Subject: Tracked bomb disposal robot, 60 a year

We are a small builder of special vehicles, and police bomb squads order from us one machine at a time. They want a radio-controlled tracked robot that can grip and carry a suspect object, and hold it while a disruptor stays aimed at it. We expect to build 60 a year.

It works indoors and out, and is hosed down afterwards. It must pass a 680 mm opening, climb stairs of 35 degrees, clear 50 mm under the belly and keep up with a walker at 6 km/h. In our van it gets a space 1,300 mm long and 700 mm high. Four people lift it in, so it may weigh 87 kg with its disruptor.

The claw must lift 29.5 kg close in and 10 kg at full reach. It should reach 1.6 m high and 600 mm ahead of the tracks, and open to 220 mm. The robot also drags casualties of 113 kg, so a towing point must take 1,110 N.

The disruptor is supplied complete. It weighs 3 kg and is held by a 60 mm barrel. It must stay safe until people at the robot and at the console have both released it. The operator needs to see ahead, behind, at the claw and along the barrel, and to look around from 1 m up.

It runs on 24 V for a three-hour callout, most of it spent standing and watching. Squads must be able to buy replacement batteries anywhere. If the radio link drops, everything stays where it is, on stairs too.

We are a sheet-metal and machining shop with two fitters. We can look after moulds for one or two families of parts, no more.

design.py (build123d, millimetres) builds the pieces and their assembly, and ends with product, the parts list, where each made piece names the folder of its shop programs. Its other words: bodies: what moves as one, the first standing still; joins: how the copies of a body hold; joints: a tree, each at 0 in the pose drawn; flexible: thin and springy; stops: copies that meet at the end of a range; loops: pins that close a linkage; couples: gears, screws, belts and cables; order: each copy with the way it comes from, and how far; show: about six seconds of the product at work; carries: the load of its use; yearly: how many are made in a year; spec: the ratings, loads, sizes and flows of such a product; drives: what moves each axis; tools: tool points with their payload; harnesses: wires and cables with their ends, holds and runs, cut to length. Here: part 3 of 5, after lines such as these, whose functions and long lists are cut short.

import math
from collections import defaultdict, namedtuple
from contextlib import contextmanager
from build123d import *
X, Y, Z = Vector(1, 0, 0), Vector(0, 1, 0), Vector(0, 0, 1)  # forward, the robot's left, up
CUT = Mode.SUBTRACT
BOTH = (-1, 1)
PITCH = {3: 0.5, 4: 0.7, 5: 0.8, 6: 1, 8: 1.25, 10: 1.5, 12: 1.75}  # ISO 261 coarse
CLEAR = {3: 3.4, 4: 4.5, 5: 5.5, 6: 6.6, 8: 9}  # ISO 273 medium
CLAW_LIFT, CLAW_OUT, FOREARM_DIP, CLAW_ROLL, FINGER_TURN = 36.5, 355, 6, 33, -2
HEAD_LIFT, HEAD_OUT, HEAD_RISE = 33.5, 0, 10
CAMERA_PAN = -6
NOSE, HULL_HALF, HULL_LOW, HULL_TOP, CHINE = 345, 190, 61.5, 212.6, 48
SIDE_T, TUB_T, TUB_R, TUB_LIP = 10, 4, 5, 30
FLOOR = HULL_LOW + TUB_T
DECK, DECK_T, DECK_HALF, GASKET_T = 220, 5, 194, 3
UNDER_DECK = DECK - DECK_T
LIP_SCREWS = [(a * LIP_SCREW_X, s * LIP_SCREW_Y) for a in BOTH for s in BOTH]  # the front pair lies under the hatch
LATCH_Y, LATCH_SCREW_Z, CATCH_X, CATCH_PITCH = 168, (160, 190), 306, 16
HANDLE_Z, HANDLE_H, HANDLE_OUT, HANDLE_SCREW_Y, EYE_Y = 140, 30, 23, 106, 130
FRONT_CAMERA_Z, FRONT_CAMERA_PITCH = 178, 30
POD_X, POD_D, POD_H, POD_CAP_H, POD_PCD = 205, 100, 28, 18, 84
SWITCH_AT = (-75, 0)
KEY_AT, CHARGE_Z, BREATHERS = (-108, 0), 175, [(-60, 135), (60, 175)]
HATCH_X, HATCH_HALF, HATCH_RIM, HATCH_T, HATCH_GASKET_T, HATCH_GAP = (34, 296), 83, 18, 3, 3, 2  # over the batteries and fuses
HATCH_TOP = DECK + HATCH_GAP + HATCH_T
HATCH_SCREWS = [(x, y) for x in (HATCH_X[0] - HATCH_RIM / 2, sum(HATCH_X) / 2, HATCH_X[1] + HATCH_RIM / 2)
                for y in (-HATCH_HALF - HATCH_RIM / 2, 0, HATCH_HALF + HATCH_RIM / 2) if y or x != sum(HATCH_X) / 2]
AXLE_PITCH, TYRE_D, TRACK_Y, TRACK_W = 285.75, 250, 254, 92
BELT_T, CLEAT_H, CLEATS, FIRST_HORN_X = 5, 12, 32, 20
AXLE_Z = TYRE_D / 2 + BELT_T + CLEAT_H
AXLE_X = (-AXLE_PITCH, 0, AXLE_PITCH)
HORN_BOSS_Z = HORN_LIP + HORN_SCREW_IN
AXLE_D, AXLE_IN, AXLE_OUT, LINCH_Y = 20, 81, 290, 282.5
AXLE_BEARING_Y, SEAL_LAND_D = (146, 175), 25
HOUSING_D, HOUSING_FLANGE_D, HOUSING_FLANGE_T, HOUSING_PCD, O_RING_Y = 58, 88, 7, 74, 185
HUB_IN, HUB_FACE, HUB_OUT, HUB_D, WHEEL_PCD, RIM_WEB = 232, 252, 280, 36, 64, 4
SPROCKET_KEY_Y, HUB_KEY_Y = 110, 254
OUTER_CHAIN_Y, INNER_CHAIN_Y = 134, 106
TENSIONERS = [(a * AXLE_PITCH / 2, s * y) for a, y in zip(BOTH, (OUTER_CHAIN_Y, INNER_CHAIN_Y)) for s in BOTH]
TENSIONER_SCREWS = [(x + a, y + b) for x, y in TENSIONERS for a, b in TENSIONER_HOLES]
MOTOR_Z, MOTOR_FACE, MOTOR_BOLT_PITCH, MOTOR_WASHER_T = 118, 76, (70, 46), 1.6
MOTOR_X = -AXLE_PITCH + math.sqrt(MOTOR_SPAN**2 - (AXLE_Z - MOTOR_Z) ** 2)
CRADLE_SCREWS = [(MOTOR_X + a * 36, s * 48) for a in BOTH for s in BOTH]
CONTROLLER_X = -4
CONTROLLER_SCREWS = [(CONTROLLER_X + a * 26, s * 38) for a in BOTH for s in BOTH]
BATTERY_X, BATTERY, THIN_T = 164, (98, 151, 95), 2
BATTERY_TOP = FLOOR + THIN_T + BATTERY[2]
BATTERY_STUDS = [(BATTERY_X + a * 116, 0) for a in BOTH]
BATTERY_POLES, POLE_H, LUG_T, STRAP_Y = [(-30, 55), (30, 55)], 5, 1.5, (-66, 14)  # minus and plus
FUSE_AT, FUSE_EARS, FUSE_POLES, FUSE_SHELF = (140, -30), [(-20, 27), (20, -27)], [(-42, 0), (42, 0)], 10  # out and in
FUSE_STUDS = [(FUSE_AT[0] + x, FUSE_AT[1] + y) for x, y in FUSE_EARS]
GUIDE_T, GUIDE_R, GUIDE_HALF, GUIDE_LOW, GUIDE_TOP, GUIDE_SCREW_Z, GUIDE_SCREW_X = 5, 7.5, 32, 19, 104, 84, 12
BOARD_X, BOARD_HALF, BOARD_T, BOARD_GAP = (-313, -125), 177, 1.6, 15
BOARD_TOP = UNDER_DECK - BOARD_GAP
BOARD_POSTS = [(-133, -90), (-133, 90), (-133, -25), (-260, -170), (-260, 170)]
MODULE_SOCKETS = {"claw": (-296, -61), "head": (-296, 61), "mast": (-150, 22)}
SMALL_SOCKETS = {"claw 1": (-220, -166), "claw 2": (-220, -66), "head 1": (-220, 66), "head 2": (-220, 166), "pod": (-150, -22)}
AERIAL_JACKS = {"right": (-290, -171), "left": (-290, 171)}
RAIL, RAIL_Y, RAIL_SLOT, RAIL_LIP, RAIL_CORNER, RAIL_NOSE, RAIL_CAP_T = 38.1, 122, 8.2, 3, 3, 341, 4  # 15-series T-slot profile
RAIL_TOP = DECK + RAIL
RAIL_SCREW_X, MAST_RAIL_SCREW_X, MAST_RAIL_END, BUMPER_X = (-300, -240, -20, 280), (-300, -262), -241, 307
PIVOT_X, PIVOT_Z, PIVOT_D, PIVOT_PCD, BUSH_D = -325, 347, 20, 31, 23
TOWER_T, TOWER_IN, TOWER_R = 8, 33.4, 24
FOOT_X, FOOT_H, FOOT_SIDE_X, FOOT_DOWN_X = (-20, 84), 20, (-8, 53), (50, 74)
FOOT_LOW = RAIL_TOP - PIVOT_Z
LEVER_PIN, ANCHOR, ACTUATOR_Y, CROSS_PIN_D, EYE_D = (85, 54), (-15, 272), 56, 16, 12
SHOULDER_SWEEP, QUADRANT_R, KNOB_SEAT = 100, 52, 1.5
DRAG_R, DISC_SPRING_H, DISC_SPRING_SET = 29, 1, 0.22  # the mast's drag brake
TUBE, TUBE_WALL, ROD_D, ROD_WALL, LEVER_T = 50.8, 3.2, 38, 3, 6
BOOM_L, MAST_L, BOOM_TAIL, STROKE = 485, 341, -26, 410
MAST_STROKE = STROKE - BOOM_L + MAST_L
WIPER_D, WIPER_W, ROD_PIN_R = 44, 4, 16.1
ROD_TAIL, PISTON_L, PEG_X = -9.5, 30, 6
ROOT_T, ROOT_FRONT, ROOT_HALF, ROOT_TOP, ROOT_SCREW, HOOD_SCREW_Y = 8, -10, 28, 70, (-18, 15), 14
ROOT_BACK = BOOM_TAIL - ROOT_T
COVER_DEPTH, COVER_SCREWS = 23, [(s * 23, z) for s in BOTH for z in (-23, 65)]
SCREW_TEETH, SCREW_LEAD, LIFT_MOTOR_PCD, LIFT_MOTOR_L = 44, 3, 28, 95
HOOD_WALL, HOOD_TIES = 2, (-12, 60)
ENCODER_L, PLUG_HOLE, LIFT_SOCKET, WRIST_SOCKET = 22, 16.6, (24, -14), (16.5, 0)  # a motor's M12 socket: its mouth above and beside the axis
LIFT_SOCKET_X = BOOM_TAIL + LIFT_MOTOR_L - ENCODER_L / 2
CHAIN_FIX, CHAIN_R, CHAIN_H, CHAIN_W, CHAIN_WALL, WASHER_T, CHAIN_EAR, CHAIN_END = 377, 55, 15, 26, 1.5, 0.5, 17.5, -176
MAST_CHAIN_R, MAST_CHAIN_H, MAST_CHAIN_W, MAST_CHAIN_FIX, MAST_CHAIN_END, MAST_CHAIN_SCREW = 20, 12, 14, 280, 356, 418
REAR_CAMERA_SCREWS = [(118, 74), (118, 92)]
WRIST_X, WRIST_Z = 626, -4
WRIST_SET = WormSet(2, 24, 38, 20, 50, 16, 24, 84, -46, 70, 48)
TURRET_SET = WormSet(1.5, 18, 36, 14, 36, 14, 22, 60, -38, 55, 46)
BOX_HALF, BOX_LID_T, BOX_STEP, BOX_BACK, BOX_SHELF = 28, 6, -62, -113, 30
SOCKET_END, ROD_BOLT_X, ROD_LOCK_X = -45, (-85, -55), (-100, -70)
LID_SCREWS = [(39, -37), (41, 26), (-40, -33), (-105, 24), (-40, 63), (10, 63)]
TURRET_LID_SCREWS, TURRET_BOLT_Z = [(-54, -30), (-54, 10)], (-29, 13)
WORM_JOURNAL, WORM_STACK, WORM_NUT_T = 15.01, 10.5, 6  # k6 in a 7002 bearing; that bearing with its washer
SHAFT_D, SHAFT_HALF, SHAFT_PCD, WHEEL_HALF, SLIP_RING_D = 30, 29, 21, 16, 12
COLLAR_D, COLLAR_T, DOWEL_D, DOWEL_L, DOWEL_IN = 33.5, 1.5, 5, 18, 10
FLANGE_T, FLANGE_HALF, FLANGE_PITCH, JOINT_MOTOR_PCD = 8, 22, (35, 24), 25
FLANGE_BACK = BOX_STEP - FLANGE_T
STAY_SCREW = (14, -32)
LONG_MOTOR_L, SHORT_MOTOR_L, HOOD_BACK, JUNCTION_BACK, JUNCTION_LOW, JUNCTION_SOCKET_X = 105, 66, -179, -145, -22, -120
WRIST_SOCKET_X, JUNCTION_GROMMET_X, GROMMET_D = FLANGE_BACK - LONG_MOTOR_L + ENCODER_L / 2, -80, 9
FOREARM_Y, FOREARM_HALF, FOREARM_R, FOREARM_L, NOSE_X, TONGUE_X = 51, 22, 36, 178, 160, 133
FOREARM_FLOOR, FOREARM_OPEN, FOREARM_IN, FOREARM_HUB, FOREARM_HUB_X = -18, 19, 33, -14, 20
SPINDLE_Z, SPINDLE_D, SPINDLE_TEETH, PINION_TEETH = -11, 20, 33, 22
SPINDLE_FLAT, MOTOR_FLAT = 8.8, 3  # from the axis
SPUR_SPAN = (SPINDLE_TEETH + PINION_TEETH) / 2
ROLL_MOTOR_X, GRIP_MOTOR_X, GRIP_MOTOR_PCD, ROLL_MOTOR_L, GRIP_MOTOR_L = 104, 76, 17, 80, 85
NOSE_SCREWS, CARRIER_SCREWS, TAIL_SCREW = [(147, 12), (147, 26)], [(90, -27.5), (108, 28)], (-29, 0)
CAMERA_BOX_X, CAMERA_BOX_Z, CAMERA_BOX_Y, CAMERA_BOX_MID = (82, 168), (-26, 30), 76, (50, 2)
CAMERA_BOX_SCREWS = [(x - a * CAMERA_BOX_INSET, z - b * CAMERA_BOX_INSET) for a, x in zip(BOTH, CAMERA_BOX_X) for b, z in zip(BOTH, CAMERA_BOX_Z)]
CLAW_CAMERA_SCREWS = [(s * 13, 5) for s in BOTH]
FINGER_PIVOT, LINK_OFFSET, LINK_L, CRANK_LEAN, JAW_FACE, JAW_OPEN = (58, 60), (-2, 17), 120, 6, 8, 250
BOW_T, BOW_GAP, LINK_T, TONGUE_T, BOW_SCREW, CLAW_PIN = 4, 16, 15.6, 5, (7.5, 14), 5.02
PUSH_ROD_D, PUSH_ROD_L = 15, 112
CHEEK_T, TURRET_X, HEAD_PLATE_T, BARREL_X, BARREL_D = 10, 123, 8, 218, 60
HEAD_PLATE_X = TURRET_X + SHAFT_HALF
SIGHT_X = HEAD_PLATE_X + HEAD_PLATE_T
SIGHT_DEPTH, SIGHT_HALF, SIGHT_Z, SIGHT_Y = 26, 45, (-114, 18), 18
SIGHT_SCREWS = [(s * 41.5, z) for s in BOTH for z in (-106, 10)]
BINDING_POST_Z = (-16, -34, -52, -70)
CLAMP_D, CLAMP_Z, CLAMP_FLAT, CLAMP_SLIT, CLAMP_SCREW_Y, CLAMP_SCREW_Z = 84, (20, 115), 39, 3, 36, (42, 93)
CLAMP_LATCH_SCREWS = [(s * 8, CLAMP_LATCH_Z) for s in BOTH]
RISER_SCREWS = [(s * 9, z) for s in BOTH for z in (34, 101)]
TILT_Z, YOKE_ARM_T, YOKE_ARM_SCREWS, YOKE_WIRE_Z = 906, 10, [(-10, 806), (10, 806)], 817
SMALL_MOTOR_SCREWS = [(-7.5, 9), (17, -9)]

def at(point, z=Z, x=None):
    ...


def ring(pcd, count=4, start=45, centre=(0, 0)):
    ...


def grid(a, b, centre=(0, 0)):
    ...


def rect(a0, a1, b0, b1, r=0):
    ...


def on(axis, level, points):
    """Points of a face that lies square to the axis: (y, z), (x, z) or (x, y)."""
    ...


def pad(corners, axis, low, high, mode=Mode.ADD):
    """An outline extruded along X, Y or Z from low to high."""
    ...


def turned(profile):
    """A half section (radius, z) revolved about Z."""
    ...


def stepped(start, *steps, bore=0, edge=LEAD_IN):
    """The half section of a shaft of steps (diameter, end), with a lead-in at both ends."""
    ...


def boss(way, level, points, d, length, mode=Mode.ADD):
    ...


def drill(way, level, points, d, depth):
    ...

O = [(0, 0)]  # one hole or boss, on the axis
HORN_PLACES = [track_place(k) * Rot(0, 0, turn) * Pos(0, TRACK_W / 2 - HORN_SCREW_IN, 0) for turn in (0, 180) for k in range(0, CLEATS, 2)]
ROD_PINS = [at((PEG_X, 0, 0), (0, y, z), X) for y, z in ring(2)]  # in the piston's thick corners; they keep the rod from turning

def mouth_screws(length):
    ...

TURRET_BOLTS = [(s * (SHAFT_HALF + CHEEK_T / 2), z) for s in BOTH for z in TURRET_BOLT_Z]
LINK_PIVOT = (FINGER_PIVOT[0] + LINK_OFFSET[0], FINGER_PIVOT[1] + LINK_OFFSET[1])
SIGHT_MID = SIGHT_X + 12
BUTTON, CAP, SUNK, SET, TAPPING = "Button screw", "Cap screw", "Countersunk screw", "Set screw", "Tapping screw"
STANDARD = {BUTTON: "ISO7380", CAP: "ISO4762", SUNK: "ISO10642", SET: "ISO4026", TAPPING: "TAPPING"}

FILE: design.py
def make_small_motor():
    """Worm gearmotor; its face lies on z = 0, the motor toward +x."""
    with BuildPart() as motor:
        pad(rect(-11, 23, -13, 13, 2), Z, -18, 0)
        boss(X, 23, [(0, -9)], 17, 25)
        drill(-Z, 0, O, 8.1, 10)
        drill(-Z, 0, SMALL_MOTOR_SCREWS, 3, 18)
    return motor.part


def make_lead_screw(stroke):
    """Tr12 x 3 with a machined end; z is the boom's x."""
    with BuildPart() as screw:
        turned(stepped(ROOT_BACK - 19.5, (8, ROOT_FRONT), (12, stroke + ROD_TAIL + PISTON_L + 3)))
        pad(rect(3, 5, -4, 4), Z, ROOT_BACK - 9, ROOT_BACK - 1, CUT)
    return screw.part


def make_lead_nut():
    with BuildPart() as nut:
        boss(X, ROD_TAIL, O, ROD_D - 2 * ROD_WALL - 0.3, PISTON_L)
        drill(X, ROD_TAIL, O, 12.1, PISTON_L)
        for s in BOTH:
            drill(Y * s, s * 9.5, [(PEG_X, 0)], 6, 8)
    return nut.part


def make_slip_ring_body():
    with BuildPart() as body:
        turned(stepped(-18, (SLIP_RING_D - 0.1, 0), (14, 1), edge=0.3))
        drill(-Z, 1, O, 5.1, 9)
    return body.part


def make_slip_ring_hub():
    with BuildPart() as hub:
        turned(stepped(-8, (5, 1.2), (8, 8), edge=0.3))
    return hub.part


def energy_chain(path, height, width, link):
    """Hollow links along a path in the xz plane that turns right, hinged on its inner side."""
    count = round(path.length / link)

    def edge(s, off):
        point = path.position_at(s / count) + Y.cross(path.tangent_at(s / count)) * off
        return point.X, point.Z

    h, gap = height / 2, 0.05
    inner = [edge(k, h) for k in range(count + 1)]
    outer = [p for k in range(1, count) for p in (edge(k - gap, -h), edge(k, h - 2 * CHAIN_WALL), edge(k + gap, -h))]
    pad([edge(0, -h), *outer, edge(count, -h), *inner[::-1]], Y, -width / 2, width / 2)
    room = [edge(k, CHAIN_WALL - h) for k in range(count + 1)] + [edge(k, h - CHAIN_WALL) for k in range(count, -1, -1)]
    pad(room, Y, CHAIN_WALL - width / 2, width / 2 - CHAIN_WALL, CUT)


def arm_chain_path(out):
    low, high = TUBE / 2 + CHAIN_H / 2, WRIST_Z + WRIST_SET.top + CHAIN_H / 2
    bend, end = CHAIN_FIX - 2 - (STROKE - out) / 2, WRIST_X + out + CHAIN_END
    with BuildLine(Plane.XZ) as path:
        Line((CHAIN_FIX, low), (bend, low))
        JernArc((bend, low), (-1, 0), CHAIN_R, -192)
    with BuildLine() as rest:
        Spline(path.wire() @ 1, (end - 20, 0, high), tangents=(path.wire() % 1, X), tangent_scalars=(1, 0.4))
        Line((end - 20, 0, high), (end, 0, high))
    return Wire([*path.edges(), *rest.edges()])


def make_arm_chain(out):
    path = arm_chain_path(out)
    with BuildPart() as chain:
        energy_chain(path, CHAIN_H, CHAIN_W, 17)
        for x, z in ((CHAIN_FIX, TUBE / 2), (WRIST_X + out + CHAIN_END, WRIST_Z + WRIST_SET.top)):  # end brackets
            pad(rect(x - 2, x + 11, -22, 22, 2), Z, z, z + CHAIN_WALL)
            drill(Z, z, [(x + 6, s * CHAIN_EAR) for s in BOTH], CLEAR[3], CHAIN_WALL)
    return chain.part


def mast_chain_path():
    r, bend = MAST_CHAIN_R, MAST_CHAIN_FIX - 6 - MAST_STROKE / 2
    with BuildLine(Plane.XZ) as path:
        Line((MAST_CHAIN_FIX, -r), (bend, -r))
        ThreePointArc((bend, -r), (bend - r, 0), (bend, r))
        Line((bend, r), (MAST_CHAIN_END, r))
    return path.wire()


def make_mast_chain():
    """It lies on its side against the mast's front, which is its +y face."""
    path, face = mast_chain_path(), MAST_CHAIN_W / 2
    with BuildPart() as chain:
        energy_chain(path, MAST_CHAIN_H, MAST_CHAIN_W, 12)
        pad(rect(MAST_CHAIN_FIX - 2, MAST_CHAIN_FIX + 19, -25, 0, 2), Y, face - CHAIN_WALL, face)
        drill(-Y, face, [(MAST_CHAIN_FIX + x, -5) for x in (5, 14)], CLEAR[3], CHAIN_WALL)
    return chain.part


def make_mast_chain_bracket():
    face, x = MAST_CHAIN_W / 2, MAST_CHAIN_SCREW
    with BuildPart() as bracket:
        pad([(MAST_CHAIN_END, 15.5), (x - 5, 15.5), (x - 5, 5), (x + 5, 5), (x + 5, 24.5), (MAST_CHAIN_END, 24.5)], Y, face - CHAIN_WALL, face)
        drill(-Y, face, [(x, z) for z in (9, 18)], CLEAR[3], CHAIN_WALL)
    return bracket.part


# Where each copy goes, in the order in which it is fitted. Screws in metal get thread locker, which also seals the hull's tapped holes,
# the lids of the arms are bedded in liquid gasket, and grommets are filled with silicone round their leads; none of this is drawn
PLACES, BODIES, STEPS = defaultdict(list), defaultdict(list, frame=[]), [[]]
JOINS, JOINTS, STOPS, LOOPS, COUPLES, DRIVES, SCREWS, MOTOR_PLUGS, DECK_SOCKETS = [], [], [], [], [], [], {}, {}, {}
WORLD = Location()


def spot(frame, point=(0, 0, 0)):
    return [round(v, 3) for v in (frame * Pos(*point)).position]


def aim(frame, way):
    return [round(v, 6) for v in (frame * Pos(*way)).position - frame.position]


def placed(piece, body, place):
    PLACES[piece].append(place)
    BODIES[body].append(f"{piece}-{len(PLACES[piece])}")
    return BODIES[body][-1]


def step(names, frame=WORLD, way=Z, travel=40, then=None, **how):
    if then:
        how["path"] = [aim(frame, way * travel), list(then)]
    STEPS[-1].append({"put": list(names), **({} if "in_place" in how or "path" in how else {"from": aim(frame, way), "travel": travel}), **how})
    return names


def fit(piece, body, place=WORLD, way=Z, travel=40, **how):
    """One copy, which comes from that way of its own frame."""
    return step([placed(piece, body, place)], place, way, travel, **how)[0]


def fit_all(piece, body, frame, way, level, points, travel=30, **how):
    """Copies that stand on a face, their z along the way that they come from."""
    return step([placed(piece, body, frame * at(p, way)) for p in on(way, level, points)], frame, way, travel, **how)


def screws(kind, m, length, body, frame, way, level, points, reach=1, strong=False, **how):
    piece = f"{kind} {'' if kind == TAPPING else 'M'}{m}x{length}"
    material, finish = ("alloy steel 42CrMo4", "blackened steel") if strong else ("stainless steel", "stainless steel")  # class 12.9, or A2-70
    SCREWS[piece] = {"bought": piece.replace(kind, STANDARD[kind]), "material": material, "finish": finish}
    return fit_all(piece, body, frame, way, level, points, length + reach, **how)


def sealed(m, way, level, points):
    """Lays bonded seals on holes in the hull, and gives the place for what bears on them."""
    fit_all(f"Sealing washer M{m}", "frame", WORLD, way, level, points)
    return "frame", WORLD, way, level + sum(way), points


def washered(body, frame, way, level, points):
    """Lays M3 washers on a face, and gives the place for what bears on them."""
    fit_all("Washer M3", body, frame, way, level, points, 3)
    return body, frame, way, level + WASHER_T * sum(way), points


def join(how, host, *names):
    JOINS.extend([name, host, how] for name in names)


@contextmanager
def group(name, frame=WORLD, way=Z, travel=80, **how):
    """What is built aside on the bench, and then fitted as one."""
    STEPS.append([])
    yield
    steps = STEPS.pop()
    STEPS[-1].append({"group": name, "steps": steps})
    step(["@" + name], frame, way, travel, **how)


def bearing(size, place, housing, outer_body, inner_body, way=Z, travel=30):
    outer, inner = step([placed(f"Bearing {size} outer ring", outer_body, place), placed(f"Bearing {size} inner ring", inner_body, place)], place, way, travel)
    join("press", housing, outer)
    return inner


def bearing_pair(size, shaft, body, place, levels, housing, base, travel):
    """A shaft along z with a bearing on each level. The upper is pressed against its shoulder on the bench, and then into the housing by its outer ring;
    the lower is pressed by both rings at once, with shaft and housing on the anvil. So no force goes through the balls."""
    lower, upper = (place * Pos(0, 0, z) for z in levels)
    with group(f"{body} shaft", place, Z, travel):
        name = fit(shaft, body, place)
        first = bearing(size, upper, housing, base, body, -Z, travel)
    join("press", name, first, bearing(size, lower, housing, base, body, -Z, travel))
    return name


def motor(name, body, place, shaft_body, shaft_place, travel=30, **how):
    return step([placed(name, body, place), placed(f"{name} shaft", shaft_body, shaft_place)], place, -Z, travel, **how)


def plug_in(axis, host, body, place):
    MOTOR_PLUGS[axis] = host, fit("M12 plug", body, place, Z, 18), place


def joint(name, kind, base, frame, axis, span=None, **more):
    JOINTS.append({"name": name, "type": kind, "on": base, "moves": name, "at": spot(frame), "axis": aim(frame, axis),
                   **({"range": [round(v, 2) for v in span]} if span else {}), **more})


def couple(follows, leads, between, **how):
    COUPLES.append({"follows": follows, "drive": leads, "between": between, **how})


def drive(name, by, rated, peak, speed, **more):
    DRIVES.append({"joint": name, "by": list(by), "rated": rated, "peak": peak, "speed": speed, **more})


def keyed_sprocket(body, place, way=Z):
    name = fit("Sprocket", body, place, way, 58, then=Z * 120 - X * place.position.X / 8)
    below = {"path": [aim(place, X * 11), aim(place, Y * 45), [0, 0, 130]]} if aim(place, X)[2] < 0 else {}
    screws(SET, 6, 8, body, place, X, 20.5, [(0, 14)], 60, **below)
    return name


SIDES = {"right": -1, "left": 1}
FACING = {-1: Rot(0, 0, 180), 1: WORLD}
WHEELS = dict(zip(("rear", "middle", "front"), zip(AXLE_X, (Z, -Z, Z))))  # place, and where the key points
FUSES, CHARGE = Pos(*FUSE_AT, BATTERY_TOP + THIN_T), at((-NOSE, 0, CHARGE_Z), -X, Y)
BATTERIES = [Pos(BATTERY_X + a * BATTERY[0] / 2, 0, FLOOR + THIN_T) for a in BOTH]
POD, KEY = Pos(POD_X, 0, HATCH_TOP), Pos(*KEY_AT, DECK)
MICROPHONE = POD * at((17, 9, POD_H + POD_CAP_H - 3), -Z, X)

def fit_hull():
    tub, sprockets = fit("Hull tub", "frame"), {}
    join("weld", tub, *[fit("Hull side", "frame", FACING[s], Y) for s in BOTH])  # TIG, watertight
    join("press", tub, *step([placed("Stud", "frame", Pos(x, y, HULL_LOW)) for x, y in BATTERY_STUDS], way=-Z))
    for piece in ("Camera gasket", "Front camera"):
        fit(piece, "frame", at((NOSE - TUB_T - 1, 0, FRONT_CAMERA_Z), X, Y), -Z)
    screws(BUTTON, 3, 10, "frame", WORLD, X, NOSE, grid(FRONT_CAMERA_PITCH, FRONT_CAMERA_PITCH, (0, FRONT_CAMERA_Z)))
    fit_all("Breather", "frame", WORLD, -X, -NOSE, BREATHERS)
    fit_all("Breather nut", "frame", WORLD, X, TUB_T - NOSE, BREATHERS)
    fit("Handle", "frame", Pos(NOSE, 0, HANDLE_Z), X)
    eyes, bolts = ([(s * y, HANDLE_Z) for s in BOTH] for y in (EYE_Y, HANDLE_SCREW_Y))
    step([placed("Tow eye", "frame", at(p, X, Y)) for p in on(X, NOSE + HANDLE_OUT, eyes)], way=X)
    fit_all("Lock nut M8", *sealed(8, -X, NOSE - TUB_T, eyes))
    screws(BUTTON, 6, 35, "frame", WORLD, X, NOSE + HANDLE_OUT, bolts)
    fit_all("Lock nut M6", *sealed(6, -X, NOSE - TUB_T, bolts))
    join("press", tub, *fit_all("Clinch nut M4", "frame", WORLD, -X, NOSE - TUB_T, [(s * LATCH_Y, z) for s in BOTH for z in LATCH_SCREW_Z]))
    for x, y in LIP_SCREWS:
        join("press", tub, *fit_all("Blind nut", "frame", WORLD, -Z, HULL_TOP - TUB_T, [(x, y)], path=[[0, 0, -10], [-x / 8, 0, 0], [0, 0, 60]]))
    for side, s in SIDES.items():
        for wheel, (x, key) in WHEELS.items():
            body, axle = f"{side} {wheel} wheel", at((x, 0, AXLE_Z), Y * s, key)
            with group(f"{body} cartridge", axle, Z, 120):
                housing = fit("Axle housing", "frame", axle)
                fit("Housing seal", "frame", axle * Pos(0, 0, O_RING_Y), -Z, 45)
                bearing_pair("6204", "Axle", body, axle, AXLE_BEARING_Y, housing, "frame", 120)
                join("press", housing, fit("Axle seal", "frame", axle * Pos(0, 0, HULL_HALF), Z, 105))  # over a sleeve that guards its lip
                fit("Circlip 20", body, axle * Pos(0, 0, AXLE_BEARING_Y[0] - 1.2), -Z, 70)
                fit("Key 6x50", body, axle * Pos(6.5, 0, SPROCKET_KEY_Y), X, 45)
            screws(BUTTON, 6, 16, "frame", axle, Z, HULL_HALF + HOUSING_FLANGE_T, ring(HOUSING_PCD))
            for y in (INNER_CHAIN_Y,) if wheel == "front" else (OUTER_CHAIN_Y, INNER_CHAIN_Y):
                sprockets[body, y] = keyed_sprocket(body, at((x, s * y, AXLE_Z), Y * -s, key))
            joint(body, "hinge", "frame", Pos(x, s * TRACK_Y, AXLE_Z), Y)
    with group("drive motors", travel=160):
        cradle = fit("Motor cradle", "frame")
        join("press", cradle, *fit_all("Clinch nut", "frame", WORLD, Z, FLOOR + TUB_T, CRADLE_SCREWS))
        for side, s in SIDES.items():
            body, face = f"{side} drive", (MOTOR_X, s * MOTOR_FACE, MOTOR_Z)
            unit = step([placed("Drive motor", "frame", at(face, Y * s, X)), placed("Drive motor shaft", body, at(face, Y * s, -Z))], travel=100)
            slots = grid(*MOTOR_BOLT_PITCH, (MOTOR_X, MOTOR_Z))
            fit_all("Large washer M6", "frame", WORLD, Y * s, s * (MOTOR_FACE + TUB_T), slots, 3)
            screws(BUTTON, 6, 16, "frame", WORLD, Y * s, s * (MOTOR_FACE + TUB_T + MOTOR_WASHER_T), slots)
            fit("Key 6x25", body, at(face, Y * s, -Z) * Pos(6.5, 0, 20), X, 10)
            sprockets[body, INNER_CHAIN_Y] = keyed_sprocket(body, at((MOTOR_X, s * INNER_CHAIN_Y, MOTOR_Z), Y * -s, -Z), -Z)
            joint(body, "hinge", "frame", Pos(*face), Y)
            drive(body, unit, 24, 70, 960, brake=True)
    screws(BUTTON, 6, 14, *sealed(6, -Z, HULL_LOW, CRADLE_SCREWS))
    step([placed("Chain tensioner", "frame", Pos(x, y, FLOOR)) for x, y in TENSIONERS], path=[[-25, 0, 0], [0, 0, 160]])
    screws(BUTTON, 4, 12, *sealed(4, -Z, HULL_LOW, TENSIONER_SCREWS))
    for side, s in SIDES.items():
        to_motor = Vector(MOTOR_X + AXLE_PITCH, 0, MOTOR_Z - AXLE_Z)
        for piece, x, y, normal, along, follows, leads in (("Motor chain", -AXLE_PITCH, INNER_CHAIN_Y, -Y, to_motor, "rear wheel", "drive"),
                                                           ("Axle chain", -AXLE_PITCH, OUTER_CHAIN_Y, -Y, X, "middle wheel", "rear wheel"),
                                                           ("Axle chain", AXLE_PITCH, INNER_CHAIN_Y, Y, -X, "front wheel", "middle wheel")):
            chain = fit(piece, "frame", at((x, s * y, AXLE_Z), normal, along), in_place="opened")
            couple(f"{side} {follows}", f"{side} {leads}", [sprockets[f"{side} {follows}", y], sprockets[f"{side} {leads}", y]], belt=chain)
    fit("Drive controller", "frame", Pos(CONTROLLER_X, 0, FLOOR), Z, 160)
    screws(BUTTON, 4, 12, *sealed(4, -Z, HULL_LOW, CONTROLLER_SCREWS))
    fit("Battery tray", "frame", travel=160)
    for place in BATTERIES:
        fit("Battery", "frame", place, travel=160)
    with group("battery strap", travel=160):
        join("press", fit("Battery strap", "frame"), *step([placed("Stud", "frame", Pos(x, y, BATTERY_TOP)) for x, y in FUSE_STUDS], way=-Z))
        fit("Fuse block", "frame", FUSES)
        fit_all("Lock nut M6", "frame", FUSES, Z, 8, FUSE_EARS)
    fit_all("Lock nut M6", "frame", WORLD, Z, FLOOR + 2 * THIN_T, BATTERY_STUDS)
    for place, level, studs in (*[(place, BATTERY[2] + POLE_H, BATTERY_POLES) for place in BATTERIES], (FUSES, FUSE_SHELF, FUSE_POLES)):
        fit_all("Lock nut M6", "frame", place, Z, level + LUG_T, studs)  # on the cables' lugs
    fit("Charge socket", "frame", CHARGE)
    fit_all("Socket nut", "frame", WORLD, X, TUB_T - NOSE, [(0, CHARGE_Z)], 35, then=Z * 60)


def fit_tracks():
    for side, s in SIDES.items():
        for a in BOTH:
            place = Pos(a * AXLE_PITCH / 2, 0, 0) * FACING[s]
            fit("Guide spacer", "frame", place, Y)
            fit("Track guide", "frame", place * Pos(0, TRACK_Y, 0), Y)
            screws(CAP, 6, 50, "frame", place, Y, TRACK_Y - GUIDE_HALF + GUIDE_T, [(b * GUIDE_SCREW_X, GUIDE_SCREW_Z) for b in BOTH])
        for wheel, (x, key) in WHEELS.items():
            body, axle = f"{side} {wheel} wheel", at((x, 0, AXLE_Z), Y * s, key)
            fit("Key 6x25", body, axle * Pos(6.5, 0, HUB_KEY_Y), X, 10)
            with group(body, axle):
                fit("Wheel hub", body, axle)
                step([placed(piece, body, axle * Pos(0, 0, TRACK_Y)) for piece in ("Rim", "Tyre")], axle, Z, 80)
                screws(BUTTON, 8, 16, body, axle, Z, HUB_FACE + RIM_WEB, ring(WHEEL_PCD))
            cross_hole = axle * at((0, 0, LINCH_Y), X, Z)
            fit("Linch pin", body, cross_hole, Z, 22.5, then=Y * s * 30)
            fit("Linch pin ring", body, cross_hole, X)  # it comes on its pin, and snaps down over the axle's end
        middle = Pos(0, s * TRACK_Y, AXLE_Z)
        join("overmould", *[fit(piece, "frame", middle, in_place="wound") for piece in ("Track carcass", "Track")])
        for p in HORN_PLACES:
            fit("Track horn", "frame", middle * p * at((0, HORN_BOSS_Z, 0), -Y, -X), -Z, 11.5, then=aim(p, Z * 75))
            fit("Horn screw", "frame", middle * p * Pos(0, 0, BELT_T), Z, 15)


PLUG_Z = BOARD_TOP + BOARD_GAP + 18
PLUG_WAY = {"claw": -X, "head": -X, "mast": -X, "pod": X, "right": -X - Y * 0.5, "left": -X + Y * 0.5}
PLUG_SIZES = {"M23": (23, 27, 26, 48), "M12": (12, 16, 16, 32), "SMA": (6.35, 10, 8, 16)}
SOCKETS = {name: (size, Pos(x, y, PLUG_Z) * at((0, 0, 0), Z, PLUG_WAY.get(name, X)))
           for size, table in (("M23", MODULE_SOCKETS), ("M12", SMALL_SOCKETS), ("SMA", AERIAL_JACKS)) for name, (x, y) in table.items()}


def fit_deck():
    fit("Deck", "frame")
    for s in BOTH:
        fit("Catch plate", "frame", Pos(0, s * LATCH_Y, DECK))
        screws(BUTTON, 4, 8, "frame", WORLD, Z, DECK + 2, [(CATCH_X, s * LATCH_Y + a * CATCH_PITCH / 2) for a in BOTH])
    fit("Main switch", "frame", Pos(*SWITCH_AT, UNDER_DECK), -Z)
    fit("Switch nut", "frame", Pos(*SWITCH_AT, DECK))
    fit("Key switch", "frame", KEY)
    fit_all("Key switch nut", "frame", WORLD, -Z, UNDER_DECK, [KEY_AT])
    for arm in ARMS:
        fit_arm_on_rail(arm)
        screws(BUTTON, 8, 16, *sealed(8, -Z, UNDER_DECK, [(x, ARMS[arm][0]) for x in (MAST_RAIL_SCREW_X if arm == "mast" else RAIL_SCREW_X)]))
    step([placed("Standoff", "frame", Pos(x, y, BOARD_TOP)) for x, y in BOARD_POSTS], way=-Z)
    sockets = step([placed(f"{size} socket", "frame", place * Pos(0, 0, BOARD_TOP - PLUG_Z)) for size, place in SOCKETS.values()], way=-Z)
    DECK_SOCKETS.update(zip(SOCKETS, sockets))
    step([placed(f"{size} nut", "frame", place * Pos(0, 0, DECK - PLUG_Z)) for size, place in SOCKETS.values()], travel=15)
    # The deck is the sockets' jig: they are tightened and then soldered from below only once the board is screwed on, and so stand free of strain
    join("solder", fit("Main board", "frame", Pos(0, 0, BOARD_TOP - BOARD_T), -Z, 50), *sockets)
    screws(BUTTON, 3, 8, "frame", WORLD, -Z, BOARD_TOP - BOARD_T, BOARD_POSTS)


def fit_hatch():
    fit("Hatch gasket", "frame", Pos(0, 0, DECK))
    with group("hatch", travel=40):
        fit("Hatch", "frame")
        with group("audio pod"):
            base = fit("Pod base", "frame", POD)
            join("press", base, *fit_all("Insert", "frame", POD, -Z, 0, ring(POD_PCD, 2, 0)))  # knurled, and set hot
            fit("Speaker", "frame", POD * Pos(0, 0, POD_H))
            with group("pod cap"):
                join("glue", fit("Pod cap", "frame", POD * Pos(0, 0, POD_H)), fit("Microphone", "frame", MICROPHONE))
            screws(TAPPING, 2.9, 13, "frame", POD, Z, POD_H + 5, ring(POD_PCD, 2, 90))
        screws(BUTTON, 5, 12, *sealed(5, -Z, HATCH_TOP - HATCH_T, ring(POD_PCD, 2, 0, (POD_X, 0))))
    screws(SUNK, 4, 10, "frame", WORLD, Z, HATCH_TOP, HATCH_SCREWS, strong=True)


ARMS = {"claw": (-RAIL_Y, CLAW_LIFT, CLAW_OUT), "head": (RAIL_Y, HEAD_LIFT, HEAD_OUT), "mast": (0, 90, 0)}  # y, lift, extension
PIVOT = {arm: Pos(PIVOT_X, y, PIVOT_Z) for arm, (y, _, _) in ARMS.items()}
BOOM = {arm: PIVOT[arm] * Rot(0, -lift, 0) for arm, (_, lift, _) in ARMS.items()}
WRIST = {arm: BOOM[arm] * Pos(WRIST_X + ARMS[arm][2], 0, WRIST_Z) for arm in ("claw", "head")}
OUTBOARD, HOODS = {"claw": -1, "head": 1}, {-1: "Motor hood", 1: "Head hood"}
SWING = {"claw": "claw shoulder", "head": "head shoulder", "mast": "mast fold"}


def fit_telescope(arm):
    mast, frame, out = arm == "mast", BOOM[arm], ARMS[arm][2]
    boom, slide, screw, rotor = SWING[arm], f"{arm} telescope", f"{arm} lead screw", f"{arm} telescope motor"
    kind, length, stroke = ("Mast", MAST_L, MAST_STROKE) if mast else ("Boom", BOOM_L, STROKE)
    tube = fit(f"{kind} tube", boom, frame)
    plates = [fit("Mast plate" if mast else "Lever plate", boom, frame * Pos(0, s * (TUBE + LEVER_T) / 2, 0), Y * s) for s in BOTH]
    join("weld", tube, *plates)  # TIG fillets
    for s, plate in zip(BOTH, plates):
        join("press", plate, fit("Pivot bush", boom, frame * at((0, s * (TUBE / 2 + LEVER_T), 0), Y * s)))
    if mast:  # the plate flows into the clinch nut's undercut, which is not drawn
        join("press", plates[1], *fit_all("Clinch nut M8", boom, frame, -Y, TUBE / 2, [(0, QUADRANT_R)], 10, then=aim(frame, Z * 40)))
    rod = frame * Pos(out, 0, 0)
    with group(f"{arm} rod", frame, X, length + 10 - out):
        inner = fit(f"{kind} rod", slide, rod)
        nut, piston = fit(f"{kind} lead nut", slide, rod, -X), fit("Piston", slide, rod, -X)
        for s in BOTH:
            screws(SET, 6, 12, slide, rod, Y * s, s * 21.5, [(PEG_X, 0)])
        join("press", inner, *[fit("Rod pin", slide, rod * pin * Pos(0, 0, ROD_PIN_R), Z, 20) for pin in ROD_PINS])
    mouth = fit("Mouth block", boom, frame * Pos(length, 0, 0), X, out + 170)
    join("press", mouth, fit("Rod wiper", boom, frame * at((length - WIPER_W, 0, 0), X), Z, out + 120))
    for s in BOTH:
        screws(BUTTON, 3, 10, boom, frame, Y * s, s * TUBE / 2, mouth_screws(length))
    gear = frame * at((ROOT_BACK, 0, 0), -X, Z)
    with group(f"{arm} screw", frame, -X, stroke + 60):
        root = fit("Root block", boom, frame)
        spindle = bearing_pair("708", f"{kind} lead screw", screw, frame * at((0, 0, 0), X, Z), (ROOT_BACK, ROOT_FRONT - 7), root, boom, 50)
        driven = fit("Screw gear", screw, gear)
        fit("Thin nut M8", screw, gear * Pos(0, 0, 14))
        screws(SET, 4, 6, screw, gear, X, 9, [(0, 4.5)])
    for a in BOTH:
        screws(BUTTON, 4, 10, boom, frame, Z * a, a * TUBE / 2, [(ROOT_SCREW[0], s * ROOT_SCREW[1]) for s in BOTH])
    face = frame * at((BOOM_TAIL, 0, SCREW_TEETH), -X, Z)
    shaft = face * Rot(0, 0, 180 / SCREW_TEETH)
    unit = motor("Telescope motor", boom, face, rotor, shaft, 160)
    screws(BUTTON, 3, 12, boom, face, Z, ROOT_T, ring(LIFT_MOTOR_PCD))
    driver = fit("Screw gear", rotor, shaft * Pos(0, 0, ROOT_T))
    screws(SET, 4, 6, rotor, shaft, X, 9, [(0, ROOT_T + 4.5)])
    fit("Gear cover", boom, frame, -X)
    screws(CAP, 3, 30, boom, frame, -X, ROOT_BACK - COVER_DEPTH, COVER_SCREWS)
    fit("Mast hood" if mast else "Root hood", boom, frame, Z, 60)
    screws(BUTTON, 3, 8, boom, frame, Z, ROOT_TOP + HOOD_WALL, [(ROOT_BACK + ROOT_T / 2, s * HOOD_SCREW_Y) for s in BOTH])
    plug_in(slide, unit[0], boom, frame * at((LIFT_SOCKET_X, LIFT_SOCKET[1], SCREW_TEETH + LIFT_SOCKET[0]), Z, -X))
    if mast:
        fit("Rear camera", boom, frame, Z, 50)
        for s in BOTH:
            screws(BUTTON, 4, 12, boom, frame, Y * s, s * (TUBE / 2 + LEVER_T), REAR_CAMERA_SCREWS)
    joint(slide, "slide", boom, rod, X, (-out - 0.5, stroke - out + 0.5), flexes=f"{arm.capitalize()} energy chain-1")
    STOPS.extend([{"joint": slide, "at": -out - 0.5, "between": [piston, root]}, {"joint": slide, "at": stroke - out + 0.5, "between": [piston, mouth]}])
    joint(screw, "hinge", boom, frame, X)
    joint(rotor, "hinge", boom, face, -Z)
    couple(screw, slide, [spindle, nut], ratio=-360 / SCREW_LEAD, unit=True)
    couple(rotor, screw, [driver, driven], ratio=-1)
    # 1.8 N m on a 3 mm lead at 37 %, against 1.2 kN of drag in the guides with 10 kg at full reach; the mast's bridge gives a third of the current.
    # Every arm's peak is what its bridge's current limit gives
    drive(slide, unit, *((480, 880) if mast else (1400, 1630)), 12)


def fit_arm_on_rail(arm):
    mast, (y, lift, _), pivot = arm == "mast", ARMS[arm], PIVOT[arm]
    under = MAST_RAIL_SCREW_X if mast else RAIL_SCREW_X
    above = [PIVOT_X + x for x in FOOT_DOWN_X] + ([] if mast else [ANCHOR[0] - 25, ANCHOR[0] + 25, BUMPER_X])
    by_hand = {"holds_by": ["Mast knob-1", "Mast quadrant-1"], "after": {"mast knob": 540, "camera pan": 90 - CAMERA_PAN}} if mast else {}
    joint(SWING[arm], "hinge", "frame", pivot, -Y, (-lift, 0 if mast else SHOULDER_SWEEP - lift), **by_hand)
    with group(f"{arm} module"):
        fit("Mast rail" if mast else "Rail", "frame", Pos(0, y, DECK + RAIL / 2))
        step([placed("Slot nut", "frame", at((x, y, DECK + RAIL_LIP), -Z, X)) for x in under]
             + [placed("Slot nut", "frame", Pos(x, y, RAIL_TOP - RAIL_LIP)) for x in above], way=-X, travel=NOSE + max(above) + 15)
        fit("Tower foot", "frame", pivot)
        screws(CAP, 8, 20, "frame", pivot, Z, FOOT_LOW + FOOT_H - 10, [(x, 0) for x in FOOT_DOWN_X])
        if not mast:
            fit("Actuator anchor", "frame", Pos(ANCHOR[0], y, ANCHOR[1]))
            fit("Bumper", "frame", Pos(BUMPER_X, y, RAIL_TOP))
            screws(BUTTON, 8, 16, "frame", WORLD, Z, RAIL_TOP + 6, [(x, y) for x in above[2:]])
            fit("Rail cap", "frame", at((RAIL_NOSE, y, DECK + RAIL / 2), X, Y))
            screws(BUTTON, 8, 16, "frame", WORLD, X, RAIL_NOSE + RAIL_CAP_T, [(y, DECK + RAIL / 2)])
        with group(f"{arm} boom"):
            fit_telescope(arm)
        if mast:
            join("glue", "Mast plate-2", *fit_all("Friction washer", SWING[arm], pivot, Y, TUBE / 2 + LEVER_T, [(-QUADRANT_R, 0)]))
            join("glue", "Mast plate-2", *fit_all("Brake lining", SWING[arm], pivot, Y, TUBE / 2 + LEVER_T, [(-DRAG_R, 0)]))
        for s in BOTH:
            fit("Mast quadrant" if mast and s > 0 else "Tower", "frame", pivot * Pos(0, s * (TOWER_IN + TOWER_T / 2), 0), Y * s)
            screws(BUTTON, 8, 20, "frame", pivot, Y * s, s * (TOWER_IN + TOWER_T), [(x, FOOT_LOW + FOOT_H / 2) for x in FOOT_SIDE_X])
            pin = pivot * at((0, 0, 0), Y * s, Z)
            fit("Pivot pin", "frame", pin, Z, 22)
            screws(BUTTON, 4, 10, "frame", pin, Z, TOWER_IN + TOWER_T + 3, ring(PIVOT_PCD, 3, 0))
        if mast:  # 650 N on two linings drag with 13 N m, more than the mast's weight asks, so it stays where it is let go
            face, brake = TOWER_IN + TOWER_T, [(-DRAG_R, 0)]
            with group("drag brake", pivot, Y, 30):
                screws(BUTTON, 6, 20, SWING[arm], pivot, Y, face + 3 + DISC_SPRING_H - DISC_SPRING_SET, brake)
                for piece, level in (("Disc spring", face + 3), ("Brake washer", face + 2), ("Brake lining", face)):
                    fit(piece, SWING[arm], pivot * at((-DRAG_R, level, 0), Y), -Z, 25)
            fit_all("Mast knob", "mast knob", pivot, Y, TOWER_IN + TOWER_T - KNOB_SEAT, [(-QUADRANT_R, 0)])
            joint("mast knob", "screw", SWING[arm], pivot * Pos(-QUADRANT_R, TUBE / 2, 0), Y, (0, 2000), pitch=PITCH[8], comes_out=True)


def actuator_frame(arm):
    """The frame of the arm's actuators at their rear pin, and their length."""
    anchor = Vector(ANCHOR[0], ARMS[arm][0], ANCHOR[1])
    reach = (BOOM[arm] * Pos(LEVER_PIN[0], 0, LEVER_PIN[1])).position - anchor
    return at(anchor, reach.cross(-Y), reach), reach.length


def fit_actuators(arm):
    (frame, length), boom, cases, rods = actuator_frame(arm), SWING[arm], f"{arm} actuators", f"{arm} actuator rods"
    ends = ((frame, "frame"), (frame * Pos(length, 0, 0), boom))
    outward = Y * (1 if arm == "claw" else -1)
    for end, body in ends:
        fit("Cross pin", body, end * at((0, 0, 0), outward), Z, 120)
    for s in BOTH:
        fit("Pin spacer", boom, ends[1][0] * at((0, 0, 0), Y * s), Z, 39)
        place = frame * Pos(0, s * ACTUATOR_Y, 0)
        unit = step([placed(f"Actuator {piece}", cases, place) for piece in ("housing", "tube", "collar")]
                    + [placed("Actuator rod", rods, place * Pos(length, 0, 0))], place, Y * s, 25)
        for end, body in ends:
            fit("Circlip 12", body, end * at((0, s * (ACTUATOR_Y + 10.2), 0), Y * s), Z, 6)
    joint(cases, "hinge", "frame", frame, Y)
    joint(rods, "slide", cases, frame, X)
    LOOPS.append({"between": [rods, boom], "at": spot(ends[1][0]), "axis": [0, 1, 0]})
    drive(boom, (unit[0], unit[-1]), 530, 620, 6)  # two times 3 kN on the 89 mm lever of the level boom


def fit_worm_box(frame, base, axis, turn, outboard=-1, turret=False):
    """The gearbox is on the body base, and its shaft, turned about y, on the body axis."""
    kind, gears, rotor = "Turret" if turret else "Wrist", TURRET_SET if turret else WRIST_SET, f"{axis} worm"
    shaft, line, lead = frame * Rot(0, turn, 0) * at((0, 0, 0), Y, X), frame * Pos(0, 0, gears.centres), math.pi * gears.m
    worm_place = line * at((0, 0, 0), X, -Z) * Rot(0, 0, (90 - turn) * gears.teeth)
    case = fit(f"{kind} case", base, frame)
    far = bearing("6806", frame * at((0, WHEEL_HALF, 0), Y), case, base, axis, -Z, 50)
    with group(f"{axis} shaft", frame, -Y, 60):
        output = fit("Output shaft", axis, shaft)
        fit("Key 8x28", axis, shaft * Pos(11, 0, 0), X, 10)
        wheel = fit("Turret wheel" if turret else "Worm wheel", axis, shaft, -Z, 50)
        fit("Distance ring", axis, shaft * Pos(0, 0, -WHEEL_HALF), -Z, 20)
    worm = fit("Turret worm" if turret else "Worm", rotor, worm_place, Z, 120, lead=lead, at=spot(worm_place))
    for a, keeper in zip(BOTH, ("Circlip 15", "Bearing nut")):  # the nut draws both bearings free of play
        end = line * at((a * gears.seat, 0, 0), X * a)
        join("press", worm, bearing("7002", end, case, base, rotor, Z, 45))
        fit("Support washer", rotor, end * Pos(0, 0, 9), Z, 35)  # its sharp edge lets the circlip bear 6.9 kN
        fit(keeper, rotor, end * Pos(0, 0, WORM_STACK), Z, 35)
    join("press", case, fit("Bore cap", base, line * at((gears.front, 0, 0), X)))
    face = line * at((FLANGE_BACK, 0, 0), X, Y * outboard)
    with group(f"{axis} motor", frame, -X, 50):
        fit("Motor flange", base, line)
        unit = motor(f"{kind} motor", base, face, rotor, worm_place * Pos(0, 0, FLANGE_BACK))
        screws(BUTTON, 3, 12, base, face, Z, FLANGE_T, ring(JOINT_MOTOR_PCD))
    screws(CAP, 3, 16, base, line, -X, FLANGE_BACK, grid(*FLANGE_PITCH))
    with group(f"{axis} lid", frame, -Y, 20):
        lid = fit(f"{kind} lid", base, frame)
        near = bearing("6806", frame * at((0, -WHEEL_HALF, 0), -Y), lid, base, axis, -Z)
    join("press", output, wheel, far, near)
    screws(SUNK, 4, 12, base, frame, -Y, -BOX_HALF, TURRET_LID_SCREWS if turret else LID_SCREWS)
    for s, wall in zip(BOTH, (lid, case)):
        join("press", wall, fit("Shaft seal", base, frame * at((0, s * (BOX_HALF - 4), 0), Y * s)))
    if turret:
        with group("junction box", frame, -X, 110):
            nut_place = frame * Pos(JUNCTION_SOCKET_X, 0, JUNCTION_LOW + 4)
            join("glue", fit("Junction box", base, frame), fit("Socket nut", base, nut_place, Z, 5, then=aim(frame, X * 80)))
            join("press", "Junction box-1", *fit_all("Grommet", base, frame, -Y, -FLANGE_HALF - HOOD_WALL, [(JUNCTION_GROMMET_X, 0)]))
    else:
        fit(HOODS[outboard], base, frame, -X, 120)
        plug_in(axis, unit[0], base, line * at((WRIST_SOCKET_X, outboard * WRIST_SOCKET[0], 0), Y * outboard, X))
    for s in BOTH:
        screws(BUTTON, 3, 8, base, line, Y * s, s * (FLANGE_HALF + HOOD_WALL), [(BOX_STEP - FLANGE_T / 2, 0)])
    joint(rotor, "hinge", base, worm_place, Z)
    couple(rotor, axis, [worm, wheel], ratio=gears.teeth)
    # 3.5 N m times 36, or 10 times 38, at 36 %. The payload asks 116 N m of the wrist: 3.1 kN on the teeth, 470 MPa on their flanks and 46 MPa of shear by DIN 3996
    drive(axis, unit, *((45, 68) if turret else (137, 160)), 7.5 if turret else 6.3)
    return output


def dowels(shaft, body, frame, way, face, points):
    """They centre and clock what is screwed to an output shaft's end, and carry its torque."""
    join("press", shaft, *fit_all("Dowel", body, frame, way, face - DOWEL_IN * sum(way), points, 15))


def fit_wrist(arm, axis, droop, turn):
    frame, slide = WRIST[arm], f"{arm} telescope"
    joint(axis, "hinge", slide, frame, -Y, (droop - 90, droop + 90))
    with group(f"{axis} gearbox", frame, X, 140):
        fit_worm_box(frame, slide, axis, turn, OUTBOARD[arm])
    screws(SUNK, 8, 55, slide, frame, -Y, -BOX_HALF, [(x, -WRIST_Z) for x in ROD_BOLT_X])
    screws(SET, 8, 8, slide, frame, Y, ROD_D / 2 + 8, [(x, -WRIST_Z) for x in ROD_LOCK_X])  # they take the play out of the socket
    fit(f"{arm.capitalize()} energy chain", SWING[arm], BOOM[arm], Z, 10)
    screws(BUTTON, 3, 5, *washered(SWING[arm], BOOM[arm], Z, TUBE / 2 + CHAIN_WALL, [(CHAIN_FIX + 6, s * CHAIN_EAR) for s in BOTH]))  # their tips stay in the wall
    screws(TAPPING, 2.9, 9.5, *washered(slide, frame, Z, WRIST_SET.top + CHAIN_WALL, [(CHAIN_END + 6, s * CHAIN_EAR) for s in BOTH]))


FOREARM = WRIST["claw"] * Rot(0, CLAW_LIFT + FOREARM_DIP, 0) * Pos(0, FOREARM_Y, 0)
CLAW = FOREARM * Pos(FOREARM_L, 0, SPINDLE_Z) * Rot(CLAW_ROLL, 0, 0)
GUARD = FOREARM * Pos(0, -FOREARM_Y - SHAFT_HALF, 0)
CLAW_SOCKET = FOREARM * at((CAMERA_BOX_X[0], *CAMERA_BOX_MID), -X, Y)


def grip_pin(finger_turn):
    return FINGER_PIVOT[0] + FINGER_PIVOT[1] * math.tan(math.radians(finger_turn - CRANK_LEAN))


def fit_forearm():
    arm, roll, grip = "wrist pitch", "claw roll", "grip"
    dowels("Output shaft-1", arm, FOREARM, Y, -FOREARM_HALF, ring(SHAFT_PCD))  # under the payload 2.8 kN each, 70 MPa in the wall
    fit("Forearm case", arm, FOREARM, Y)
    screws(BUTTON, 5, 20, arm, FOREARM, Y, FOREARM_HUB, ring(SHAFT_PCD, start=0))
    fit("Cable guard", arm, GUARD, -Y)
    screws(BUTTON, 5, 16, arm, GUARD, -Y, -5, ring(SHAFT_PCD, start=0))
    roll_face = FOREARM * at((ROLL_MOTOR_X, 0, SPINDLE_Z + SPUR_SPAN), X, Z)
    roll_shaft = roll_face * Rot(0, 0, (180 - CLAW_ROLL * SPINDLE_TEETH) / PINION_TEETH)
    grip_face = FOREARM * at((GRIP_MOTOR_X, 0, SPINDLE_Z), X, Y)
    with group("forearm motors", FOREARM, Y, 40):
        fit("Motor carrier", arm, FOREARM)
        grip_unit = motor("Grip motor", arm, grip_face, "grip screw", grip_face, 100)
        screws(BUTTON, 3, 10, arm, grip_face, Z, 5, ring(GRIP_MOTOR_PCD, 2, 0), 90)
        roll_unit = motor("Roll motor", arm, roll_face, "roll pinion", roll_shaft)
        screws(BUTTON, 3, 12, arm, roll_face, Z, 8, ring(JOINT_MOTOR_PCD))
        pinion_place = roll_shaft * at((0, 0, TONGUE_X - ROLL_MOTOR_X), -Z, X)
        pinion = fit("Pinion", "roll pinion", pinion_place, -Z)
        screws(SET, 4, 6, "roll pinion", pinion_place, X, 9, [(0, 5.5)])
    screws(BUTTON, 4, 8, arm, FOREARM, -Y, -FOREARM_HALF, CARRIER_SCREWS)
    spindle_place, gear_place = CLAW * at((0, 0, 0), X, Z), CLAW * at((TONGUE_X - FOREARM_L, 0, 0), -X, Z)
    with group("claw spindle", FOREARM, X, 70):
        nose = fit("Nose block", arm, FOREARM)
        rings = [bearing("6804", place * Pos(0, 0, -7), nose, arm, roll) for place in (spindle_place, gear_place)]
        join("press", fit("Claw spindle", roll, spindle_place, Z, 70), *rings)
        gear = fit("Spindle gear", roll, gear_place)
        screws(SET, 4, 5, roll, gear_place, X, SPINDLE_FLAT + 5, [(0, 5.5)])
        fit("Circlip 20", roll, gear_place * Pos(0, 0, 17), Z, 6)
    screws(BUTTON, 4, 12, arm, FOREARM, -Y, -FOREARM_HALF, NOSE_SCREWS)
    fit("Forearm lid", arm, FOREARM, Y)
    screws(SUNK, 4, 8, arm, FOREARM, Y, FOREARM_HALF, NOSE_SCREWS + CARRIER_SCREWS + [TAIL_SCREW])
    y, z = CAMERA_BOX_MID
    with group("claw camera", FOREARM, Y, 30):
        fit("Camera box", arm, FOREARM)
        for piece in ("Claw camera gasket", "Claw camera"):
            fit(piece, arm, FOREARM * at((CAMERA_BOX_X[1] - 8, y, z), X, Y), path=[aim(FOREARM, X * -6), aim(FOREARM, Y * -50)])
        screws(BUTTON, 3, 12, arm, FOREARM, X, CAMERA_BOX_X[1], [(y + a, z + b) for a, b in CLAW_CAMERA_SCREWS])
        fit("Panel socket", arm, CLAW_SOCKET)
    screws(CAP, 3, 35, arm, FOREARM, Y, CAMERA_BOX_Y - 22, CAMERA_BOX_SCREWS)
    fit("Straight plug", arm, CLAW_SOCKET * Pos(0, 0, 14), Z, 12)
    pin = grip_pin(FINGER_TURN)
    with group("push rod", CLAW, X, 90):
        fit("Push rod", grip, spindle_place * Pos(0, 0, pin))
        nut = fit("Grip nut", grip, spindle_place * Pos(0, 0, pin - PUSH_ROD_L), -Z)
    joint(roll, "hinge", arm, CLAW, X)
    shut, wide = (grip_pin(math.degrees(math.asin((gap / 2 + JAW_FACE - FINGER_PIVOT[1]) / LINK_L))) - pin for gap in (0, JAW_OPEN))
    joint(grip, "slide", roll, CLAW, X, (shut, wide))
    halves = {"upper": CLAW, "lower": CLAW * Rot(180, 0, 0)}
    for name, half in halves.items():
        finger, link = (half * Pos(a, 0, r) * Rot(0, -FINGER_TURN, 0) for a, r in (FINGER_PIVOT, LINK_PIVOT))
        tip = finger * Pos(LINK_L, 0, 0) * Rot(0, FINGER_TURN, 0)
        with group(f"{name} jaw", half, Y, 30):
            join("glue", fit("Claw tip", f"{name} tip", tip), fit("Jaw pad", f"{name} tip", tip, -Z))
            fit("Finger", f"{name} finger", finger, -X)
            fit("Finger link", f"{name} link", link, Z)
            fit_all("Claw pin", f"{name} tip", tip, -Y, -BOW_GAP / 2 - BOW_T, [(0, 0), LINK_OFFSET])
        joint(f"{name} finger", "hinge", roll, finger, Y)
        joint(f"{name} link", "hinge", roll, link, Y)
        joint(f"{name} tip", "hinge", f"{name} finger", tip, Y)
        LOOPS.append({"between": [f"{name} link", f"{name} tip"], "at": spot(link, (LINK_L, 0, 0)), "axis": aim(half, Y)})
        LOOPS.append({"between": [f"{name} finger", grip], "at": spot(CLAW, (pin, 0, 0)), "axis": aim(half, Y), "type": "slot", "along": aim(finger * Rot(0, CRANK_LEAN, 0), Z)})
    for half in halves.values():
        fit("Claw bow", roll, half, -Y)
        screws(BUTTON, 5, 10, roll, half, -Y, -BOW_GAP / 2 - BOW_T, [(BOW_SCREW[0], s * BOW_SCREW[1]) for s in BOTH])
    for half in halves.values():
        fit_all("Claw pin", roll, half, -Y, -BOW_GAP / 2 - BOW_T, [FINGER_PIVOT, LINK_PIVOT])
    fit_all("Crank pin", grip, CLAW, -Y, -BOW_GAP / 2, [(pin, 0)])
    fit_all("Lock nut M4", grip, CLAW, Y, BOW_GAP / 2, [(pin, 0)])
    joint("roll pinion", "hinge", arm, roll_face, Z)
    joint("grip screw", "hinge", arm, grip_face, Z)
    couple("roll pinion", roll, [pinion, gear], ratio=-SPINDLE_TEETH / PINION_TEETH)
    couple("grip screw", grip, [grip_unit[1], nut], ratio=-360 / PITCH[8])
    drive(roll, roll_unit, 11.5, 17, 60)
    # 1.6 N m on M8 at 25 %: 502 N a jaw. The nut turns with the claw, so the controller slaves the grip screw to the roll by their two encoders, and the jaws stay put
    drive(grip, grip_unit, 2010, 2510, 2.7, **{"with": roll})


HEAD = WRIST["head"] * Rot(0, HEAD_LIFT - HEAD_RISE, 0)
TURRET = HEAD * Pos(TURRET_X, 0, 0) * Rot(0, 0, -90)
HEAD_SOCKET = TURRET * at((JUNCTION_SOCKET_X, 0, JUNCTION_LOW), -Z, X)

def fit_head():
    tilt, spin = "head tilt", "head rotation"
    for s in BOTH:
        dowels("Output shaft-2", tilt, HEAD, Y * s, s * SHAFT_HALF, ring(SHAFT_PCD, 2, 0))
        fit("Head cheek", tilt, HEAD * Pos(0, s * (SHAFT_HALF + CHEEK_T / 2), 0), Y * s)
        screws(BUTTON, 5, 20, tilt, HEAD, Y * s, s * (SHAFT_HALF + CHEEK_T), ring(SHAFT_PCD))
    joint(spin, "hinge", tilt, TURRET, -Y, (-177.5, 177.5))
    with group("turret", HEAD, X, 40):
        shaft = fit_worm_box(TURRET, tilt, spin, 0, turret=True)
        end = TURRET * at((0, -SHAFT_HALF, 0), -Y)
        capsule, hub = step([placed("Slip ring", spin, end), placed("Slip ring hub", tilt, end)], end)
        join("glue", shaft, capsule)
        join("glue", fit("Slip ring stay", tilt, TURRET, -Y), hub)
        screws(BUTTON, 3, 10, tilt, TURRET, -Y, -BOX_HALF - 5.5, [STAY_SCREW])
        fit("Panel socket", tilt, HEAD_SOCKET)
    screws(CAP, 5, 65, tilt, TURRET, Y, BOX_HALF - 5.5, TURRET_BOLTS)
    fit("Straight plug", tilt, HEAD_SOCKET * Pos(0, 0, 14), Z, 12)
    barrel = HEAD * Pos(BARREL_X, 0, 0)
    dowels(shaft, spin, HEAD, X, HEAD_PLATE_X, ring(SHAFT_PCD, 2, 0))
    with group("barrel mount", HEAD, X, 30):
        fit("Head plate", spin, HEAD)
        fit("Clamp riser", spin, HEAD, X)
        clamp = fit("Barrel clamp", spin, barrel, X)
        screws(SUNK, 5, 35, spin, HEAD, -X, HEAD_PLATE_X, RISER_SCREWS)
    screws(BUTTON, 5, 20, spin, HEAD, X, SIGHT_X, ring(SHAFT_PCD))
    with group("sight", HEAD, X, 30):
        fit("Sight box", spin, HEAD)
        for s in BOTH:
            fit("Aiming camera", spin, HEAD * at((SIGHT_MID, s * SIGHT_Y, SIGHT_Z[0] + 3), -Z, Y), path=[aim(HEAD, Z * 6), aim(HEAD, X * -30)])
            screws(BUTTON, 3, 8, spin, HEAD, -Z, SIGHT_Z[0], [(SIGHT_MID, s * SIGHT_Y + a * 12) for a in BOTH])
        for colour, heights in (("Black", BINDING_POST_Z[::2]), ("Red", BINDING_POST_Z[1::2])):
            fit_all(f"{colour} binding post", spin, HEAD, -Y, -SIGHT_HALF, [(SIGHT_MID, z) for z in heights])
    screws(CAP, 3, 30, spin, HEAD, X, SIGHT_X + SIGHT_DEPTH, SIGHT_SCREWS)
    join("clamp", clamp, fit("Disruptor", spin, barrel, Z, 410))
    screws(CAP, 5, 20, spin, barrel, X, 8, [(CLAMP_SCREW_Y, z) for z in CLAMP_SCREW_Z])
    fit("Clamp latch", spin, barrel, Y)
    screws(BUTTON, 3, 8, spin, barrel, Y, CLAMP_D / 2 + 1.5, CLAMP_LATCH_SCREWS)


MAST = Pos(PIVOT_X, 0, 0)
YOKE = MAST * Rot(0, 0, CAMERA_PAN)
CAMERA = YOKE * Pos(0, 0, TILT_Z)
MAST_CHAIN = BOOM["mast"] * at((0, 0, -(TUBE + MAST_CHAIN_W) / 2), -Y, X)
